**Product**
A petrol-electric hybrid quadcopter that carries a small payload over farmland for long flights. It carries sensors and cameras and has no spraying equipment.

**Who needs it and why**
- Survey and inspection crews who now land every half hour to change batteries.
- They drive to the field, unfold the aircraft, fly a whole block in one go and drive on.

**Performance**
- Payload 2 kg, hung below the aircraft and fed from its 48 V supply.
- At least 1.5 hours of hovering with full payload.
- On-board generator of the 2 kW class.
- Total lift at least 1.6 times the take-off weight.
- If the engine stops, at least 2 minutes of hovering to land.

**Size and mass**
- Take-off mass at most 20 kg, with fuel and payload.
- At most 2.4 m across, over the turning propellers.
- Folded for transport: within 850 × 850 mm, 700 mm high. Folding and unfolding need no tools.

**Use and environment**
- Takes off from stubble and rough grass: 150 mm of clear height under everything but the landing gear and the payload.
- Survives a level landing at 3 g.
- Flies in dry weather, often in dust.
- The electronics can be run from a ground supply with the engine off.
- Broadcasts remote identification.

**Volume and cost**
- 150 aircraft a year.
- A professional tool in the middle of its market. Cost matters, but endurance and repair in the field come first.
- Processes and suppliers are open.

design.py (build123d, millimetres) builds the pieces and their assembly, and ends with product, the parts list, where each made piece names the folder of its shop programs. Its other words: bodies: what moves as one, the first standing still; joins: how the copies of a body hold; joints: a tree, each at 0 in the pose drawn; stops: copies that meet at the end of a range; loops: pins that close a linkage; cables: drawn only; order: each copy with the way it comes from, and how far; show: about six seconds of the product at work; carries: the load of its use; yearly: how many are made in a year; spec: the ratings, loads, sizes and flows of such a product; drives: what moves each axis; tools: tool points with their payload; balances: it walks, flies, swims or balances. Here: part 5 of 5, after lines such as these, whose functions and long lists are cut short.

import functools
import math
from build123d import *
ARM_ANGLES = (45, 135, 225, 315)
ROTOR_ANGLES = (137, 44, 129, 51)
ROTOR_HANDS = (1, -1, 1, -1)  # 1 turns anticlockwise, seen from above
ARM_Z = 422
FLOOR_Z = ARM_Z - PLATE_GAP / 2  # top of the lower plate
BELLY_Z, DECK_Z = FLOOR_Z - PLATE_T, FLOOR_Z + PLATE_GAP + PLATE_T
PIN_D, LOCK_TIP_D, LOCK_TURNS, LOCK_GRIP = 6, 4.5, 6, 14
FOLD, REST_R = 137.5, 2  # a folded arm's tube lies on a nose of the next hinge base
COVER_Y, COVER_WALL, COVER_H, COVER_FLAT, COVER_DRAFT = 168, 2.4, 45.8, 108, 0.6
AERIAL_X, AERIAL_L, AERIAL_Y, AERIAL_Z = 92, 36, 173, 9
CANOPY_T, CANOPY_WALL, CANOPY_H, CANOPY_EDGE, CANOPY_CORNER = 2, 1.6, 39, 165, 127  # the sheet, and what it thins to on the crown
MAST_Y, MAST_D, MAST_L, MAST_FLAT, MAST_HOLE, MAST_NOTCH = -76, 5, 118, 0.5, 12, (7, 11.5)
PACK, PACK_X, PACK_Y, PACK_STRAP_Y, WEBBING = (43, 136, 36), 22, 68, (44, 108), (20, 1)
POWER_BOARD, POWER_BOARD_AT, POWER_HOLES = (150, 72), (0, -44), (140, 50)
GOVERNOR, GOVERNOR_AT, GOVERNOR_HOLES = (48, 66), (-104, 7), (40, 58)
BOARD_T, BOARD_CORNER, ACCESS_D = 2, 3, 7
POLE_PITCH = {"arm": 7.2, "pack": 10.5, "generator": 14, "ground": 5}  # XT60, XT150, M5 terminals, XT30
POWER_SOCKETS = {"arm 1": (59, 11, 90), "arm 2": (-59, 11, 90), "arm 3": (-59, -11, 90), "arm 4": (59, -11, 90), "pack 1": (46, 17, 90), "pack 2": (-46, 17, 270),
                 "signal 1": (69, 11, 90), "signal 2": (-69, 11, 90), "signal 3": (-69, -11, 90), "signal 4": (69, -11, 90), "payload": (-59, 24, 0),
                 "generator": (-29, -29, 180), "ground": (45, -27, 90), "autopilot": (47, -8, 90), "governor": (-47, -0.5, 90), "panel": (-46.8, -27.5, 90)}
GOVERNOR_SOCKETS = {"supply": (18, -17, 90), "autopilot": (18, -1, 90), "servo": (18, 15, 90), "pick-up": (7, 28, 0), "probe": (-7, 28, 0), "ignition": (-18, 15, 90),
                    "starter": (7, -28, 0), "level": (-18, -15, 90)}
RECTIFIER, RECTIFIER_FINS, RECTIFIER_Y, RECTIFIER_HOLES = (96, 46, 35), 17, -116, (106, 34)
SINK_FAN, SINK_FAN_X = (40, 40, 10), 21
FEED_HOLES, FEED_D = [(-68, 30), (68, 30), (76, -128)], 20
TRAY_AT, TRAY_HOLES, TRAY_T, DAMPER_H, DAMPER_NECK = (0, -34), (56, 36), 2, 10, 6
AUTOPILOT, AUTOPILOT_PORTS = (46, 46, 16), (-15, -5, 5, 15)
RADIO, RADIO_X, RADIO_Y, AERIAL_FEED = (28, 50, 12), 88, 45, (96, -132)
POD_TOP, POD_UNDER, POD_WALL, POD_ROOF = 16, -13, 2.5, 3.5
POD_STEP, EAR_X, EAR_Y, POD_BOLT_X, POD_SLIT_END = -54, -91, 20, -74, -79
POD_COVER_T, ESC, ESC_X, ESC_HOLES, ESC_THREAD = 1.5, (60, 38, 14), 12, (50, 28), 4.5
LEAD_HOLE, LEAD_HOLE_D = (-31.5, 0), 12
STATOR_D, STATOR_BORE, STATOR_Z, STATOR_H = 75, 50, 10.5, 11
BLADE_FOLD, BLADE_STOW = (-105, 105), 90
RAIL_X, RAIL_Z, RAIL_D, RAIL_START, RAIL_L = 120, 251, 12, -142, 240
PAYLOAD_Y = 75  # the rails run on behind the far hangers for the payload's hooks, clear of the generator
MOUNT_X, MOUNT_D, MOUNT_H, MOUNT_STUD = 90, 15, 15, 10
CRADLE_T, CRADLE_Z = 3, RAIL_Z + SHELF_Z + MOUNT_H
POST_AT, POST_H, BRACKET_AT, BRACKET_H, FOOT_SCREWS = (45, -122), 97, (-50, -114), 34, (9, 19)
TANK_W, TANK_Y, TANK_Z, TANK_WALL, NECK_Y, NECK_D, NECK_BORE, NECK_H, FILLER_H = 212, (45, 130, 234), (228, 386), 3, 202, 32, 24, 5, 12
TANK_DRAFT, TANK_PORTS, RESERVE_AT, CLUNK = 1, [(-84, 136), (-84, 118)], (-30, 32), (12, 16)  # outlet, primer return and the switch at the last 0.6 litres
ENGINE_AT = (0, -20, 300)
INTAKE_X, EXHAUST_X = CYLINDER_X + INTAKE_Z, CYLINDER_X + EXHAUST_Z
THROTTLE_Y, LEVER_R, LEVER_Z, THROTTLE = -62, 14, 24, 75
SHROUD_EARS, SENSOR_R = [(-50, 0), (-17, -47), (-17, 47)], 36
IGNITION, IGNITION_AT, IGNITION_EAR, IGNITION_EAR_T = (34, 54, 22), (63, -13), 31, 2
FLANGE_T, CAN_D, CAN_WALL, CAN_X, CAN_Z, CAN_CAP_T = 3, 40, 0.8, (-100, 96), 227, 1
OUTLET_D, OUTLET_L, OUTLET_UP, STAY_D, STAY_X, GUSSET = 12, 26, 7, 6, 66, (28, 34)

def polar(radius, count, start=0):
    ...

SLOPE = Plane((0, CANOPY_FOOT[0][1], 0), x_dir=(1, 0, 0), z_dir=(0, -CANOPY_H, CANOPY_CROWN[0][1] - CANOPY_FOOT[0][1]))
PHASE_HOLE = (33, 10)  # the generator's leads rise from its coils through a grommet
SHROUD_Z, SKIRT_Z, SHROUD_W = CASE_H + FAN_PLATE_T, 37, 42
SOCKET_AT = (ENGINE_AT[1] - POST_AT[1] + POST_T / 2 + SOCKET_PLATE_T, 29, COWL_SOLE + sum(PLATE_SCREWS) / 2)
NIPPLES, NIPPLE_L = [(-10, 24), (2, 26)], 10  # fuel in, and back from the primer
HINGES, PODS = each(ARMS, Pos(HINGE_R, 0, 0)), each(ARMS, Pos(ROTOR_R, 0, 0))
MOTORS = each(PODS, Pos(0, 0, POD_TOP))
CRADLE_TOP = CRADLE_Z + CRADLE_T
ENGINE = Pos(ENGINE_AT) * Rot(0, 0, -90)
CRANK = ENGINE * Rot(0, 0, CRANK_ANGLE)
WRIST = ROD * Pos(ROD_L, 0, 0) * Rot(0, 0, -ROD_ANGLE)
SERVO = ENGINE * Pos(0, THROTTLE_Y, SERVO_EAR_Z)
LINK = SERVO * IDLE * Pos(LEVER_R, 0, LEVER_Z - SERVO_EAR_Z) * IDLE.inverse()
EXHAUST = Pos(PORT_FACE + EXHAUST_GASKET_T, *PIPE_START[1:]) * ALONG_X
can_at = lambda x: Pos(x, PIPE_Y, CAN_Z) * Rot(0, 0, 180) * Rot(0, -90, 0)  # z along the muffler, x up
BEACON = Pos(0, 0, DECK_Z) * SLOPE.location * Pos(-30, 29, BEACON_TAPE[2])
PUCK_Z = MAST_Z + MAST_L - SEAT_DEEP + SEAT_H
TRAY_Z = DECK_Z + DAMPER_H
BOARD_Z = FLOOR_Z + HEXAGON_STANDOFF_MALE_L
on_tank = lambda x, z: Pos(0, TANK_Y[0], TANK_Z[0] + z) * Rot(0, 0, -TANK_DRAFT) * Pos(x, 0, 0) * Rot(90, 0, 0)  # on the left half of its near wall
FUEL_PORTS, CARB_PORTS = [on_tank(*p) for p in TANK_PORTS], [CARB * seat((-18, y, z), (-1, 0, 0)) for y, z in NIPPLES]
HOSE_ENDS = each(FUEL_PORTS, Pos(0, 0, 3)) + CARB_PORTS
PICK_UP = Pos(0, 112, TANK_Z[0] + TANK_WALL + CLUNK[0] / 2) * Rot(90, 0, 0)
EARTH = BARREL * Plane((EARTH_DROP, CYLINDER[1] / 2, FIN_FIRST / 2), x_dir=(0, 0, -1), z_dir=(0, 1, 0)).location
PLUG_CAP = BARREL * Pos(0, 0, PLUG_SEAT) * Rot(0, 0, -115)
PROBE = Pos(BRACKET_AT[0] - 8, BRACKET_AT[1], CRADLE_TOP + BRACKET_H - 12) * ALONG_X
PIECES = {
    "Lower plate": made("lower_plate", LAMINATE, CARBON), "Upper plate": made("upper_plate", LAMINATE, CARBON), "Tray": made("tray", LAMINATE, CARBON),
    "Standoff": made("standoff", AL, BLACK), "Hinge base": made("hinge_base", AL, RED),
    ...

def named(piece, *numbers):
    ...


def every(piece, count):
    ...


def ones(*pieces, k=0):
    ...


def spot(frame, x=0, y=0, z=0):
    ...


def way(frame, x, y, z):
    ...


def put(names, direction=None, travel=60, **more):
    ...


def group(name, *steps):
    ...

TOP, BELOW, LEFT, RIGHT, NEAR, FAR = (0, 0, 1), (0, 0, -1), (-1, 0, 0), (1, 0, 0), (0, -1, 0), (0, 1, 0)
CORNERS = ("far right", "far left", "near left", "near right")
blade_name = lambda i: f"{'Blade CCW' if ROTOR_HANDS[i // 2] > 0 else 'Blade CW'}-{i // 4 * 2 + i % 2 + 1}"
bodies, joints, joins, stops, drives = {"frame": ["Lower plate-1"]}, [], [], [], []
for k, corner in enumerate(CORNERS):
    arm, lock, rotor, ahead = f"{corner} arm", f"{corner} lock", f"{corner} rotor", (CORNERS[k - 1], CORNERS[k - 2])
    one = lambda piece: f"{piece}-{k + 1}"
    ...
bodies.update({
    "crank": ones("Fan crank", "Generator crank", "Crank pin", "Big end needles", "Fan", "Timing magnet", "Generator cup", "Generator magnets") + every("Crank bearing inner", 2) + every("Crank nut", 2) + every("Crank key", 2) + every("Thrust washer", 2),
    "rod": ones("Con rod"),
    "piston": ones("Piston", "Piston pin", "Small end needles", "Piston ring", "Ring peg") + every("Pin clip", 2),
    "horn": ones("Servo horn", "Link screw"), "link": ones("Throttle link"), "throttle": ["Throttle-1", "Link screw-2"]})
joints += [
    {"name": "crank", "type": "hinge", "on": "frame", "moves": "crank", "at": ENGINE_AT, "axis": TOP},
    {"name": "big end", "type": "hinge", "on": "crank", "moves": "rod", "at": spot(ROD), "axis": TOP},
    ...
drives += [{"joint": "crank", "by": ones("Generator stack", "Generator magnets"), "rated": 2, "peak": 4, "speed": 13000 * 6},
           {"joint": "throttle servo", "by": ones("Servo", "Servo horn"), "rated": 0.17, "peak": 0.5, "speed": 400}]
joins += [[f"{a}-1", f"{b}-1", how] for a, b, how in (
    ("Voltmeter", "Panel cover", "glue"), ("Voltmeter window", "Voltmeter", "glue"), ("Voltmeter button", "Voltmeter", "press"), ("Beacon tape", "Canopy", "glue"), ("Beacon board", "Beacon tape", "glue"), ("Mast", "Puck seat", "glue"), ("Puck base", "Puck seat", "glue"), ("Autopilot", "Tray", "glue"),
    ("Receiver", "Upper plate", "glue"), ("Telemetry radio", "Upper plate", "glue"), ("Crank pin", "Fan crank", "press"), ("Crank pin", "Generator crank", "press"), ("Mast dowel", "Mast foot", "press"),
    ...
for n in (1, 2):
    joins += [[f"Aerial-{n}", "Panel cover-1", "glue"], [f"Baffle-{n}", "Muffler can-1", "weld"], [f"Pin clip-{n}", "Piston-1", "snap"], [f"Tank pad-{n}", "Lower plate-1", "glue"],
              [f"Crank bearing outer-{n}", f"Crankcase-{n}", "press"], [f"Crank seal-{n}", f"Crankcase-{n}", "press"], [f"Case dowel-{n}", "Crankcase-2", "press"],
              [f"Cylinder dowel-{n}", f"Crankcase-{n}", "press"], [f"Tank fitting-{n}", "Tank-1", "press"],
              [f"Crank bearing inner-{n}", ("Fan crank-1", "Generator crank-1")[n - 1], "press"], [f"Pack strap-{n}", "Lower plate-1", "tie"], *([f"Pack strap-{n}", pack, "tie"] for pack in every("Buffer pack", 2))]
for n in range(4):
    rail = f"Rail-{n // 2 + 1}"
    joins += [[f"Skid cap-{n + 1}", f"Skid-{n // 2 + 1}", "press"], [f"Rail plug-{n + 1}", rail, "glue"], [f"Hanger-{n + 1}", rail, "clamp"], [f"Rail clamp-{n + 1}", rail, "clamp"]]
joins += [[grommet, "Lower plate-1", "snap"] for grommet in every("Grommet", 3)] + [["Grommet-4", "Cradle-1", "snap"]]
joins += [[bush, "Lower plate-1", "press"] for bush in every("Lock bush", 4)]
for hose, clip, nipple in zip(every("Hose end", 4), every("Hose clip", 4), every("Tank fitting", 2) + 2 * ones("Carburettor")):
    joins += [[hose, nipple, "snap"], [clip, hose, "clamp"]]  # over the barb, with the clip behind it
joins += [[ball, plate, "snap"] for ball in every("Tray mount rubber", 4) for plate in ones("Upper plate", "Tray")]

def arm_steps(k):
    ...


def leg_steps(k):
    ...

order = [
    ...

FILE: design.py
    group("generator", put(ones("Cradle")), put(named("Grommet", 4), TOP), put(ones("Cowl"), TOP), put(every("Cowl screw", 4), TOP), put(every("Cowl nut", 4), BELOW), put(["@engine"], TOP, 110), put(every("Engine screw", 4), BELOW),
          put(ones("Spark plug"), NEAR), put(ones("Plug cap"), NEAR), put(ones("Earth terminal"), RIGHT), put(ones("Earth screw"), RIGHT),
          put(ones("Servo bracket", "Ignition unit", "Probe bracket"), TOP, 20), put(every("Ignition screw", 2), TOP), put(every("Ignition nut", 2), BELOW), put(ones("Shroud post"), RIGHT),
          put(every("Post screw", 4) + named("Servo screw", 1, 2), BELOW), put(ones("Shroud post screw"), RIGHT), put(ones("Head probe"), LEFT), put(["@power socket"], NEAR), put(every("Socket plate screw", 2), NEAR),
          put(ones("Stator key"), NEAR, 10), put(ones("Generator stack", "Generator coils"), BELOW), put(ones("Stator clamp"), BELOW), put(every("Stator screw", 3), BELOW),
          put(named("Crank key", 2), way(CRANK, 1, 0, 0), 4), put(["@cup"], BELOW), put(named("Crank nut", 2), BELOW),
          put(ones("Servo", "Servo horn"), TOP), put(named("Servo screw", 3, 4), TOP), put(named("Intake gasket", 1), LEFT), put(ones("Insulator"), LEFT), put(named("Intake gasket", 2), LEFT),
          put(ones("Carburettor", "Primer bulb", "Throttle"), LEFT), put(ones("Intake adapter"), LEFT),
          put(every("Intake screw", 2), LEFT, 80), put(ones("Air box"), LEFT), put(every("Air box screw", 2) + ones("Air box insert"), LEFT), put(ones("Filter foam"), LEFT), put(ones("Air box lid"), LEFT), put(ones("Thumb screw"), LEFT),
          put(ones("Throttle link"), TOP), put(every("Link screw", 2), TOP),
          *(put([f"@rail {n}"], path=[[0, 0, -MOUNT_STUD - 1], [x, 0, 0]]) for n, x in ((1, 60), (2, -60))), put(every("Cradle nut", 4), TOP),
          put(ones("Exhaust gasket"), RIGHT, 15), put(["@exhaust"], RIGHT, 260), *(put(named("Exhaust screw", n), path=[[18, 0, 0], [110, 0, z]]) for n, z in ((1, -8), (2, 8))),
          put(every("Brace screw", 2), NEAR, 90)),
    put(["@generator"], BELOW, 100), put(every("Hanger screw", 8), TOP),
    group("tank", put(ones("Tank")), put(every("Tank fitting", 2) + ones("Level sensor"), NEAR), put(ones("Fuel clunk"), path=[[0, 0, 130], [0, NECK_Y - PICK_UP.position.Y + CLUNK[1] / 2, 0], [0, 0, 50]]),
          put(ones("Filler neck"), TOP), put(ones("Tank cap"), TOP), put(every("Tank strap", 2), BELOW, 180)),
    put(every("Tank pad", 2), BELOW), put(["@tank"], path=[[0, 0, -8], [0, 200, 0]]),
    put(every("Strap screw", 4), BELOW), put(every("Strap nut", 4), TOP), *(put(named(piece, n, n + 1), side, 12) for piece in ("Hose end", "Hose clip") for n, side in ((1, NEAR), (3, FAR))),
    *leg_steps(0), *leg_steps(1), put(every("Leg block", 2), TOP), put(every("Leg socket screw", 8), TOP),
    group("panel", put(ones("Panel cover")), put(ones("Voltmeter", "Voltmeter window", "Voltmeter button"), NEAR), put(named("Aerial", 1), RIGHT), put(named("Aerial", 2), LEFT)),
    put(["@panel"], TOP), put(every("Side cover", 3), TOP),
    group("deck", put(ones("Upper plate")), put(every("Tray mount rubber", 4), TOP), put(ones("Mast foot"), TOP), put(ones("Mast dowel", "Mast screw"), BELOW),
          put(ones("Tray"), TOP), put(ones("Autopilot", "Receiver", "Telemetry radio"), TOP)),
    put(["@deck"], TOP), put(every("Hinge base screw", 16) + every("Deck screw", 4) + every("Leg block screw", 4), TOP),
    *(step for k in range(4) for step in arm_steps(k)), put(every("Hinge pin", 4), TOP, 70), put(every("Hinge plate washer", 4), BELOW),
    *(put(named("Hinge disc spring", *range(n, 9, 2)), BELOW) for n in (1, 2)), put(every("Hinge washer", 4), BELOW), put(every("Hinge nut", 4), BELOW),
    # The arms and the packs are plugged in through the deck's hatches before the canopy goes on
    put(ones("Canopy"), TOP), put(every("Canopy screw", 4) + ones("Mast"), TOP), put(ones("Mast set screw"), RIGHT, 10), put(ones("Puck seat"), TOP), put(ones("Puck base", "Puck dome"), TOP),
    put(ones("Beacon tape"), SLOPE.z_dir, 30), put(ones("Beacon board", "Beacon plug"), SLOPE.z_dir, 30), *(put([f"@lock {k + 1}"], TOP, 70) for k in range(4)),
    put(every("Propeller hub", 4), TOP), put(every("Hub foot screw", 8) + named("Blade washer", *range(1, 17, 2)), TOP),
    *(group(f"blade {i + 1}", put([blade_name(i)]), put(ones("Blade bush", k=i), TOP)) for i in range(8)), *(put([f"@blade {i + 1}"], TOP) for i in range(8)),
    put(named("Blade washer", *range(2, 17, 2)), TOP), put(every("Wave washer", 8), TOP), put(every("Hub plate", 4), TOP), put(every("Hub plate screw", 8) + every("Blade bolt", 8), TOP)]

# ======== Cables
def cable(d, finish, points, arm=None, beyond=()):
    """A lead through the corners given, bent to 3.2 diameters; the corners in beyond ride on that arm."""
    path = [("frame", Vector(*p)) for p in points] + [(arm, Vector(*p)) for p in beyond]
    runs = [(b - a).normalized() for (_, a), (_, b) in zip(path, path[1:])]
    marks = [(*path[0], runs[0])]
    for (body, corner), before, after in zip(path[1:], runs, runs[1:]):
        setback = 3.2 * d * math.tan(math.radians(before.get_angle(after)) / 2)
        marks += [(body, corner - before * setback, before), (body, corner + after * setback, after)] if setback > 0.3 else [(body, corner, after)]
    marks.append((*path[-1], runs[-1]))
    return {"d": d, "finish": finish, "through": [[body, [round(v, 2) for v in p], [round(v, 4) for v in run]] for body, p, run in marks]}

def plug(board, socket, high, pole=0):
    """Up from a socket on a board; pole -1 and 1 are the plus and minus pins of a power plug."""
    (x, y, angle), centre = (POWER_SOCKETS[socket], POWER_BOARD_AT) if board == "power" else (GOVERNOR_SOCKETS[socket], GOVERNOR_AT)
    dx, dy = polar(pole * POLE_PITCH.get(socket.split()[0], 0) / 2, 1, angle)[0]
    return [(centre[0] + x + dx, centre[1] + y + dy, z) for z in (BOARD_Z + BOARD_T, high)]


def port(side, n, reach):
    """Out from one of the autopilot's sockets, on its right (1) or left (-1)."""
    return [(side * x, TRAY_AT[1] + AUTOPILOT_PORTS[n], PORT_Z) for x in (AUTOPILOT[0] / 2 - 3, reach)]


def feed(n, dx, dy, high):
    """Up through a grommet."""
    return [(FEED_HOLES[n][0] + dx, FEED_HOLES[n][1] + dy, z) for z in (BELLY_Z - 16, high)]


def arm_cable(k, d, finish, start, high, y, z, end_y):
    """A loose bight behind the hinge pays out 60 mm or more, of which the fold takes 46 on the pivot's side of the bore; then past both cross bolts to the speed controller."""
    bight = [(SIDES[k] * x, across, ARM_Z + high) for x, across in BIGHTS[k // 2]] + [spot(HINGES[k], -61, y, high), spot(HINGES[k], -36, y, z)]
    turn = POD_STEP + 7 * (end_y < 0)
    tube = [spot(HINGES[k], 8, y, z), spot(PODS[k], turn, y, z), spot(PODS[k], turn + 16, end_y, z), spot(PODS[k], -24, end_y, -6), spot(PODS[k], ESC_X - ESC[0] / 2, end_y, -6)]
    return cable(d, finish, start + bight, f"{CORNERS[k]} arm", tube)


PORT_Z, SIDES = TRAY_Z + TRAY_T + 9.5, (1, -1, -1, 1)
BIGHTS = [(54, 104), (70, 146)], [(146, -32), (146, -84)]  # the far arms' and the near arms'
PLUS, MINUS, SIGNAL, PHASE, HOSE = "#c8242c rubber", "black rubber", "#303034 rubber", "#1f1f22 rubber", "#d8c84a rubber"
POLES, THREE_CORES = ((-1, PLUS), (1, MINUS)), ((-1.25, MINUS), (0, PLUS), (1.25, "#e08a28 rubber"))
RECTIFIER_X, RECTIFIER_Z, PACK_TOP, MAST_FOOT = RECTIFIER[0] / 2, FLOOR_Z + 12, FLOOR_Z + PACK[2], DECK_Z + CANOPY_H
# Supply rails
#   48 V bus, 44 A in the hover and 122 A at full thrust: generator, three 4.4 mm phase leads, rectifier, 49 A by 8 AWG leads to M5 terminals on the power board
#   the two 6S packs in series give the rest, or all of it with the engine out, up to the autopilot's cap of 110 A: 8 AWG leads, XT150 plugs and a 125 A, 58 V fuse
#   5 V, 3 A, twice: one step-down converter for the autopilot and its radios and sensors, one for the governor board, the servo and the ignition
#   the XT90 socket feeds these two converters alone on the ground, through a fuse and a diode; the payload has a 48 V socket with a 5 A fuse
# Drivers and inputs
#   rotor motors: each its 80 A speed controller in the pod, by three 3.5 mm phase leads; the controller by a 4.4 mm pair with an XT60 and a signal lead, both from the power board
#   generator as starter: the rectifier, on the governor's start lead, at the autopilot's command; the rectifier feeds its own two fans
#   throttle servo, Hall pick-up, head probe, level sensor and ignition: the governor, each by its own lead; the spark plug: the ignition's high-tension lead, and an earth lead back from the cylinder
#   receiver, telemetry radio, GNSS puck and beacon: the autopilot's sockets; the main switch and the voltmeter: the power board's panel lead
#   stop: one pole of the main switch opens the transistors that part the arms from packs and generator, the other takes the supply from ignition and autopilot;
#   from afar, the transmitter's switch disarms the rotors and the governor cuts the ignition
# Signal leads have two to seven cores in one sheath, and every lead ends in a plug or lug that isn't drawn, and runs straight for its length
cables = []
for k, corner in enumerate(CORNERS):
    side, far = SIDES[k], k < 2
    for pole, finish in POLES:
        start = plug("power", f"arm {k + 1}", 448, pole)
        start += [(side * (102 - 3.6 * pole), y, z) for y, z in ((start[0][1], 439), (52, 439 + 3 * pole))] if far else [(side * 100, start[0][1], ARM_Z + 9 + 5 * pole)]
        cables.append(arm_cable(k, 4.4, finish, start, 5 * pole, -5, 5 * pole, 12 * pole))
    start = plug("power", f"signal {k + 1}", 434 if far else 425)
    start += [(side * 102, y, z) for y, z in ((start[0][1], 435), (52, 439))] if far else [(side * 100, start[0][1], ARM_Z + 9)]
    cables.append(arm_cable(k, 2, SIGNAL, start, 0, 5, -5, 7))
    for y in (-3.6, 0, 3.6):
        lead = [(ESC_X - ESC[0] / 2, y, -4), (LEAD_HOLE[0], y, -4), (LEAD_HOLE[0], y, POD_TOP + STATOR_Z - 3.5)]
        cables.append(cable(3.5, PHASE, [], f"{corner} arm", [spot(PODS[k], *p) for p in lead]))
for pole, finish in POLES:
    for n, side in ((1, 1), (2, -1)):  # over the deck, so that each pack lifts out with its leads
        x, y = (38, 22) if pole == side else (27, 9)
        cables.append(cable(6.5, finish, plug("power", f"pack {n}", 469, pole) + [(side * x, y, 469), (side * x, y, PACK_TOP)]))
    x, y, z = plug("power", "generator", RECTIFIER_Z + 1, pole)[1]
    cables.append(cable(6.5, finish, [(x, y, z), (x, RECTIFIER_Y + RECTIFIER[1] / 2, z)]))
    y, z = ENGINE_AT[1] - SOCKET_AT[0] - 6, ENGINE_AT[2] + SOCKET_AT[2] - 5.5 * pole
    cables.append(cable(3, MINUS, [(SOCKET_AT[1] + 10, y, z), (68 + 2 * pole, y, z), (68 + 2 * pole, y, 360)] + feed(2, 2 * pole, 1.5 * pole, 435) + plug("power", "ground", 435 + 2 * pole, pole)[::-1]))
for n, (dx, dy) in enumerate(polar(2.7, 3, 160)):
    hole, y = (PHASE_HOLE[0] + dx, PHASE_HOLE[1] + dy), RECTIFIER_Y + 18 - 5 * n
    x, across = polar(40, 1, 53 - 11 * (0, 2, 1)[n])[0]
    coil = (x, ENGINE_AT[1] + across, CRADLE_Z - 7)
    beside = [(82 + dx, 0, RECTIFIER_Z + 6 + dy), (82 + dx, y, RECTIFIER_Z + dy), (RECTIFIER_X, y, RECTIFIER_Z + dy)]
    cables.append(cable(4.4, PHASE, [coil, (*hole, CRADLE_Z - 1), (*hole, CRADLE_Z + 10)] + feed(1, dx, dy, RECTIFIER_Z + 6 + dy) + beside))
IGNITION_ENDS = [IGNITION_AT[1] + s * IGNITION[1] / 2 for s in (-1, 1)]
cables += [
    cable(3.5, SIGNAL, port(1, 0, POWER_SOCKETS["autopilot"][0]) + plug("power", "autopilot", 430)[::-1]),
    cable(3, SIGNAL, plug("power", "governor", 427) + [(-84, -44, 427)] + plug("governor", "supply", 427)[::-1]),
    cable(2.5, SIGNAL, port(-1, 0, 84) + [(-84, -45, 434)] + plug("governor", "autopilot", 431)[::-1]),
    cable(2.5, SIGNAL, plug("governor", "starter", 425) + [(-84, -36, 420), (-80, -60, 408), (-80, RECTIFIER_Y + 16, RECTIFIER_Z), (-RECTIFIER_X, RECTIFIER_Y + 16, RECTIFIER_Z)]),
    cable(2.5, SIGNAL, plug("power", "panel", 425) + [(-54, -90, 425), (-54, -147, 425), (-20, -147, 417), (-20, 10 - COVER_Y, 417)]),
    *(cable(1.2, finish, [(s * (SINK_FAN_X + SINK_FAN[0] / 2), RECTIFIER_Y - 12 + pole, 437), (s * 57, RECTIFIER_Y - 12 + pole, 437), (s * 57, RECTIFIER_Y - 12 + pole, RECTIFIER_Z),
                          (s * RECTIFIER_X, RECTIFIER_Y - 12 + pole, RECTIFIER_Z)]) for s in (1, -1) for pole, finish in POLES),
    *(cable(1.2, finish, [spot(SERVO, e - 20, -7.5, e - 4), (e - 78, -e, 304 + e), (e - 72, 22, 335)] + feed(0, 2 + e, -3, 422 + e) + [(x, y + 2 * e, z) for x, y, z in plug("governor", "servo", 422 + e)[::-1]]) for e, finish in THREE_CORES),
    cable(2, SIGNAL, [spot(ENGINE, -SENSOR_R, -7, SHROUD_Z + 1.9), spot(ENGINE, -SENSOR_R, -56, SHROUD_Z + 1.9)] + feed(0, 3, 0.5, 426) + plug("governor", "pick-up", 426)[::-1]),
    cable(2, SIGNAL, [spot(PROBE), (-78, BRACKET_AT[1], 277), (-78, -90, 264), (-80, 26, 264), (-74, 30, 330)] + feed(0, -3, -2, 428) + plug("governor", "probe", 428)[::-1]),
    cable(2, SIGNAL, [spot(on_tank(*RESERVE_AT), 0, up, 5.5) for up in (4, 90)] + [(-62, 38, 370)] + feed(0, 1, 4, 431) + [(-90, 44, 431), (-128, 44, 431), (-128, 10, 425)] + plug("governor", "level", 425)[::-1]),
    cable(2.5, SIGNAL, [(IGNITION_AT[0] - 8, IGNITION_ENDS[1], 270), (IGNITION_AT[0] - 8, 32, 270), (-66, 32, 270)] + feed(0, -3, 2, 431) + [(-104, 28, 431)] + plug("governor", "ignition", 431)[::-1]),
    cable(5, MINUS, [spot(PLUG_CAP, 19, 0, 32), (-34, -152, 312), (-42, -151, 284), (-24, -150, 264), (20, -148, 264), (40, -136, 262), (76, -136, 262), (76, IGNITION_ENDS[0], 264)]),
    cable(2, MINUS, [spot(EARTH, 8, 0, 1.7), spot(EARTH, 22, 0, 1.7), (42, -26, 287), (58, -26, 287), (58, -26, CRADLE_TOP + IGNITION[2])]),
    cable(3, SIGNAL, port(1, 1, RADIO_X) + [(RADIO_X, RADIO_Y - RADIO[1] / 2, DECK_Z + 7)]),
    *(cable(1.2, finish, [(x, y + e, z) for x, y, z in port(-1, 1, RADIO_X - e)] + [(e - RADIO_X, RADIO_Y - RADIO[1] / 2, DECK_Z + 7)]) for e, finish in THREE_CORES),
    *(cable(1.2, MINUS, [(s * AERIAL_X, -AERIAL_Y, FLOOR_Z + AERIAL_Z), (s * 85, -AERIAL_Y, FLOOR_Z + AERIAL_Z), *((s * AERIAL_FEED[0], AERIAL_FEED[1], z) for z in (404, DECK_Z + 3)),
                         (s * 120, -90, DECK_Z + 3), (s * 120, -10, DECK_Z + 3), (s * 98, 10, DECK_Z + 5), (s * 98, RADIO_Y - RADIO[1] / 2, DECK_Z + 5)]) for s in (1, -1)),
    cable(2.5, MINUS, [(-1, MAST_Y - 18, PUCK_Z), (-1, MAST_Y - 17, PUCK_Z - 9), (-2, MAST_Y - 5.5, PUCK_Z - 28), (-9, MAST_Y - 2, 528), (1.4, MAST_Y - 8, MAST_FOOT + 12), (1.4, MAST_Y - 8, MAST_FOOT - 9),
                       (12, MAST_Y - 5, PORT_Z), (15, MAST_Y + 10, PORT_Z), (15, TRAY_AT[1] - 20, PORT_Z)]),
    *(cable(1.2, finish, [spot(BEACON, 4 + e, 24, 3.5), spot(BEACON, 4 + e, 32, 3.5), (-14, MAST_Y - 10 - e, MAST_FOOT + 9), (-1.8, MAST_Y - 8 - e, MAST_FOOT + 7), (-1.8, MAST_Y - 8 - e, MAST_FOOT - 7),
                          (e - 15, MAST_Y - 6 - e, PORT_Z), (e - 15, TRAY_AT[1] - 20, PORT_Z)]) for e, finish in ((-0.7, PLUS), (0.7, MINUS))),
    # Fuel: the pick-up hose in the tank; the line to the carburettor's pump and the primer's return, each hanging slack for the engine's shake
    cable(5, HOSE, [spot(FUEL_PORTS[0], z=-7), spot(FUEL_PORTS[0], z=-32), spot(PICK_UP, z=50), spot(PICK_UP, z=CLUNK[1] - 6)]),
    cable(5, HOSE, [spot(HOSE_ENDS[0], z=NIPPLE_L), spot(FUEL_PORTS[0], z=30), (-106, 8, 330), (-100, 4, 286), spot(CARB_PORTS[0], z=26), spot(HOSE_ENDS[2], z=NIPPLE_L)]),
    cable(5, HOSE, [spot(HOSE_ENDS[1], z=NIPPLE_L), spot(FUEL_PORTS[1], z=26), (-88, 4, 318), (-88, -8, 302), spot(CARB_PORTS[1], z=20), spot(HOSE_ENDS[3], z=NIPPLE_L)])]

# The rotors come to rest where their blades fold back along the arm
spin = {f"{corner} rotor": 4 * 360 * hand + 70 + arm - rotor for corner, hand, arm, rotor in zip(CORNERS, ROTOR_HANDS, ARM_ANGLES, ROTOR_ANGLES)}
stow = {f"{corner} blade {n}": angle * hand for corner, hand in zip(CORNERS, ROTOR_HANDS) for n, angle in ((1, BLADE_STOW), (2, -BLADE_STOW))}

product = {
    "name": "Hybrid petrol-electric quadcopter",
    "yearly": 150,
    "pieces": PIECES, "bodies": bodies, "joins": joins, "joints": joints, "stops": stops, "drives": drives, "order": order, "cables": cables,
    "loops": [{"between": ["rod", "piston"], "at": spot(WRIST), "axis": TOP}, {"between": ["link", "throttle"], "at": spot(LINK, INTAKE_X, 0, 2), "axis": TOP}],
    "balances": True,
    "tools": [{"on": "Rail-1", "at": [RAIL_X, PAYLOAD_Y, RAIL_Z], "payload_kg": 2}],
    "carries": [{"on": every("Rail", 2), "newtons": 20}],
    "show": [{"move": {"crank": 720, "throttle servo": 30}, "seconds": 1, "steady": True},
             {"move": {"crank": 3600, "throttle servo": THROTTLE, **spin}, "seconds": 3, "steady": True},
             {"move": {"throttle servo": 0, **stow, **{f"{corner} lock": 360 * LOCK_TURNS for corner in CORNERS}}, "seconds": 0.8},
             {"move": {f"{corner} fold": FOLD for corner in CORNERS}, "seconds": 1.6}],
    # Loads: each rotor's full thrust, and the generator and the full tank at 3 g
    "spec": {"grams": 13100,
             "volts": 48, "watts": 2400, "loads": [{"on": f"Motor mount-{k + 1}", "newtons": 100, "way": TOP, "at": spot(MOTORS[k])} for k in range(4)]
             + [{"on": "Cradle-1", "newtons": 110, "way": BELOW}, {"on": "Tank-1", "newtons": 105, "way": BELOW}],
             "flows": [{"of": "exhaust gas", "in": spot(EXHAUST, z=6), "out": spot(can_at(CAN_X[1]), OUTLET_UP, 0, OUTLET_L - 8), "bore": 5}]},
}
